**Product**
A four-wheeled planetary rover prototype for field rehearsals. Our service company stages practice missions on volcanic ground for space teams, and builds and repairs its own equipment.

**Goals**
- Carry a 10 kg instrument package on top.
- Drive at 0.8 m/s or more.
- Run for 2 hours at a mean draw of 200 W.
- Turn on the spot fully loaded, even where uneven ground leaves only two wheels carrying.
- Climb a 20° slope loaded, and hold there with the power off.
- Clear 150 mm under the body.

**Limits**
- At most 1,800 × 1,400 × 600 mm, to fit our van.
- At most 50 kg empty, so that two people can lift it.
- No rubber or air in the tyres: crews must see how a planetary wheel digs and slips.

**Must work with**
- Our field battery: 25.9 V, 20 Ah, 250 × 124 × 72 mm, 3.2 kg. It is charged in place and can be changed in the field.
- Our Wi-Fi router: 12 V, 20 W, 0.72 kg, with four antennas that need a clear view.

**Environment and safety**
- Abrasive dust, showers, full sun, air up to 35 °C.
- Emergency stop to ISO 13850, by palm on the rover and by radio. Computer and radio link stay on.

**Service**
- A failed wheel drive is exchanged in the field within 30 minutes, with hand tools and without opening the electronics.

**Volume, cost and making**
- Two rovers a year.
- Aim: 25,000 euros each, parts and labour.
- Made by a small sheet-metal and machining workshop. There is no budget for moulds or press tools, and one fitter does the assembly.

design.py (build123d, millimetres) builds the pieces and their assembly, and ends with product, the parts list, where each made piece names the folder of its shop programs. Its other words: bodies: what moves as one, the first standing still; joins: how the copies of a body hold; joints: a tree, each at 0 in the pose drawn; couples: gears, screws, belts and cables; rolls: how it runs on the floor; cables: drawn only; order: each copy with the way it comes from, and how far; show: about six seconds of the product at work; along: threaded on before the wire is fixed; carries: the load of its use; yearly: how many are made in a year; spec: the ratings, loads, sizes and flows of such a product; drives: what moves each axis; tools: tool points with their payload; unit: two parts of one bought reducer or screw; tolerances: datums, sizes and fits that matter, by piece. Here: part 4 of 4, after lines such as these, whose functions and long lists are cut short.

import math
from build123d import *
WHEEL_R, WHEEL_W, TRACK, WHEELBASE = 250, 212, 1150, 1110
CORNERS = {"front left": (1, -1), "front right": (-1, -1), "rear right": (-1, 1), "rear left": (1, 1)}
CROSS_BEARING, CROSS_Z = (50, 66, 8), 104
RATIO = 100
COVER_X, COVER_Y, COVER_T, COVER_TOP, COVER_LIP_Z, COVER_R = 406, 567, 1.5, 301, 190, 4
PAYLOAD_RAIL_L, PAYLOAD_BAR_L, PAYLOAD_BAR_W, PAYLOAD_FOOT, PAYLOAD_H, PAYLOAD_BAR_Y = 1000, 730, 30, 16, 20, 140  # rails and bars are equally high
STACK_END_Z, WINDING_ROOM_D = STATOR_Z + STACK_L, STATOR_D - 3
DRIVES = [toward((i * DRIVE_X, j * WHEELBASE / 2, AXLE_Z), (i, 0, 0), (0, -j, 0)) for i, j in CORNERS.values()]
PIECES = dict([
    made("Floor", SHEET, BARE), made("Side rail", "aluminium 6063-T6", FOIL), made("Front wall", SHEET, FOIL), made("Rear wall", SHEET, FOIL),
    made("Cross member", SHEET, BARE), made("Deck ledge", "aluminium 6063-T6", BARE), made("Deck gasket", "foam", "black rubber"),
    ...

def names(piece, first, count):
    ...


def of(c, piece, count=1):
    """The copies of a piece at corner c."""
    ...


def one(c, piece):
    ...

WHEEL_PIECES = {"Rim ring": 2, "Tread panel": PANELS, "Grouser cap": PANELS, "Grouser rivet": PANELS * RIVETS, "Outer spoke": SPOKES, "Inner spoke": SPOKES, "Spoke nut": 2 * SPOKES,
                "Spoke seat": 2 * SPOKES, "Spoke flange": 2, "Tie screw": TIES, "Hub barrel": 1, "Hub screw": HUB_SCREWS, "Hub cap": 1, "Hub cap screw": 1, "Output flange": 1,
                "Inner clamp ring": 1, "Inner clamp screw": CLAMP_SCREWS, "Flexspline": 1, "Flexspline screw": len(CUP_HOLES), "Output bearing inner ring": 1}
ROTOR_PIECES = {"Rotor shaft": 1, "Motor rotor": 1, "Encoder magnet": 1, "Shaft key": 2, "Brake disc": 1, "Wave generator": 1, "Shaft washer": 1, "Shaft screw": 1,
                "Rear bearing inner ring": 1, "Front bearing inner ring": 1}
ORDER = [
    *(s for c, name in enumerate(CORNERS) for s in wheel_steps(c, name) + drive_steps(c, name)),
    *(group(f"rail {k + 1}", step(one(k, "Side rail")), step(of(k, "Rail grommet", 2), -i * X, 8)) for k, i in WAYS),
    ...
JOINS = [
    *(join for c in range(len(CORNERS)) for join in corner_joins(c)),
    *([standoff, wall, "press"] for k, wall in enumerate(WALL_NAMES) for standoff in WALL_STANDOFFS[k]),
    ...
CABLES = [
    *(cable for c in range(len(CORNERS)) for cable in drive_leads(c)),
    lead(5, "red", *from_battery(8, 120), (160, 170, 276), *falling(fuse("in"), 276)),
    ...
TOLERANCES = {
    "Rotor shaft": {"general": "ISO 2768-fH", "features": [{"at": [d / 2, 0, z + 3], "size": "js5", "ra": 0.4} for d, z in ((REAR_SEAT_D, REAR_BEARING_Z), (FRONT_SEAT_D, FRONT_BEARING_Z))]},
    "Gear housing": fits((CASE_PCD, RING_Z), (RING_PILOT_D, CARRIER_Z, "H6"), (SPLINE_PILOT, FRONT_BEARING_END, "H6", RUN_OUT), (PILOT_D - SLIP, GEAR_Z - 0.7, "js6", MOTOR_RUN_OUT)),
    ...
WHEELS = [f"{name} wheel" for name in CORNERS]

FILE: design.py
product = {
    "name": "Four-wheeled planetary rover prototype (outdoor mobile robot)",
    "yearly": 2,
    "pieces": PIECES,
    "bodies": {"frame": ["Floor-1"], **{f"{name} {body}": [copy for piece, count in pieces.items() for copy in of(c, piece, count)]
                                        for c, name in enumerate(CORNERS) for body, pieces in (("wheel", WHEEL_PIECES), ("rotor", ROTOR_PIECES))}},
    "joins": JOINS,
    "joints": [{"name": f"{name} {body}", "type": "hinge", "on": "frame", "moves": f"{name} {body}", "at": list((drive * Pos(0, 0, z)).position), "axis": [1, 0, 0]}
               for name, drive in zip(CORNERS, DRIVES) for body, z in (("wheel", CROSS_Z + CROSS_BEARING[2] / 2), ("rotor", STACK_END_Z))],
    "couples": [{"follows": f"{name} rotor", "drive": f"{name} wheel", "ratio": -RATIO, "between": [one(c, "Wave generator"), one(c, "Flexspline")], "unit": True}
                for c, name in enumerate(CORNERS)],
    # 0.45 N m x 100 x 65% is 29 N m, within the 39 that the reducer bears on average; the controllers keep to its 54 at peak
    "drives": [{"joint": wheel, "by": [one(c, "Motor stator"), one(c, "Motor rotor")], "rated": 28, "peak": 54, "speed": 228, "brake": True} for c, wheel in enumerate(WHEELS)],
    "rolls": {"along": [0, -1, 0], "wheels": [[wheel, *of(c, "Rim ring", 2)] for c, wheel in enumerate(WHEELS)]},
    "tools": [{"on": f"Payload bar-{k + 1}", "at": [0, y, COVER_TOP + 2 * PAYLOAD_H], "payload_kg": 5} for k, y in enumerate((-PAYLOAD_BAR_Y, PAYLOAD_BAR_Y))],
    "carries": [{"on": names("Payload bar", 0, 2), "newtons": 100}],
    "tolerances": TOLERANCES,
    "cables": CABLES,
    "order": ORDER,
    "show": [{"move": {"roll": 900}, "seconds": 2.5}, {"move": {"roll": -300}, "seconds": 2.5}, {"move": {"roll": 0}, "seconds": 1}],
    "spec": {"grams": 45000, "size": [WHEELBASE + 2 * WHEEL_R, TRACK + WHEEL_W, 2 * WHEEL_R], "volts": 25.9, "watts": 200, "run_hours": 2, "use": "outdoor, vehicle"},
}
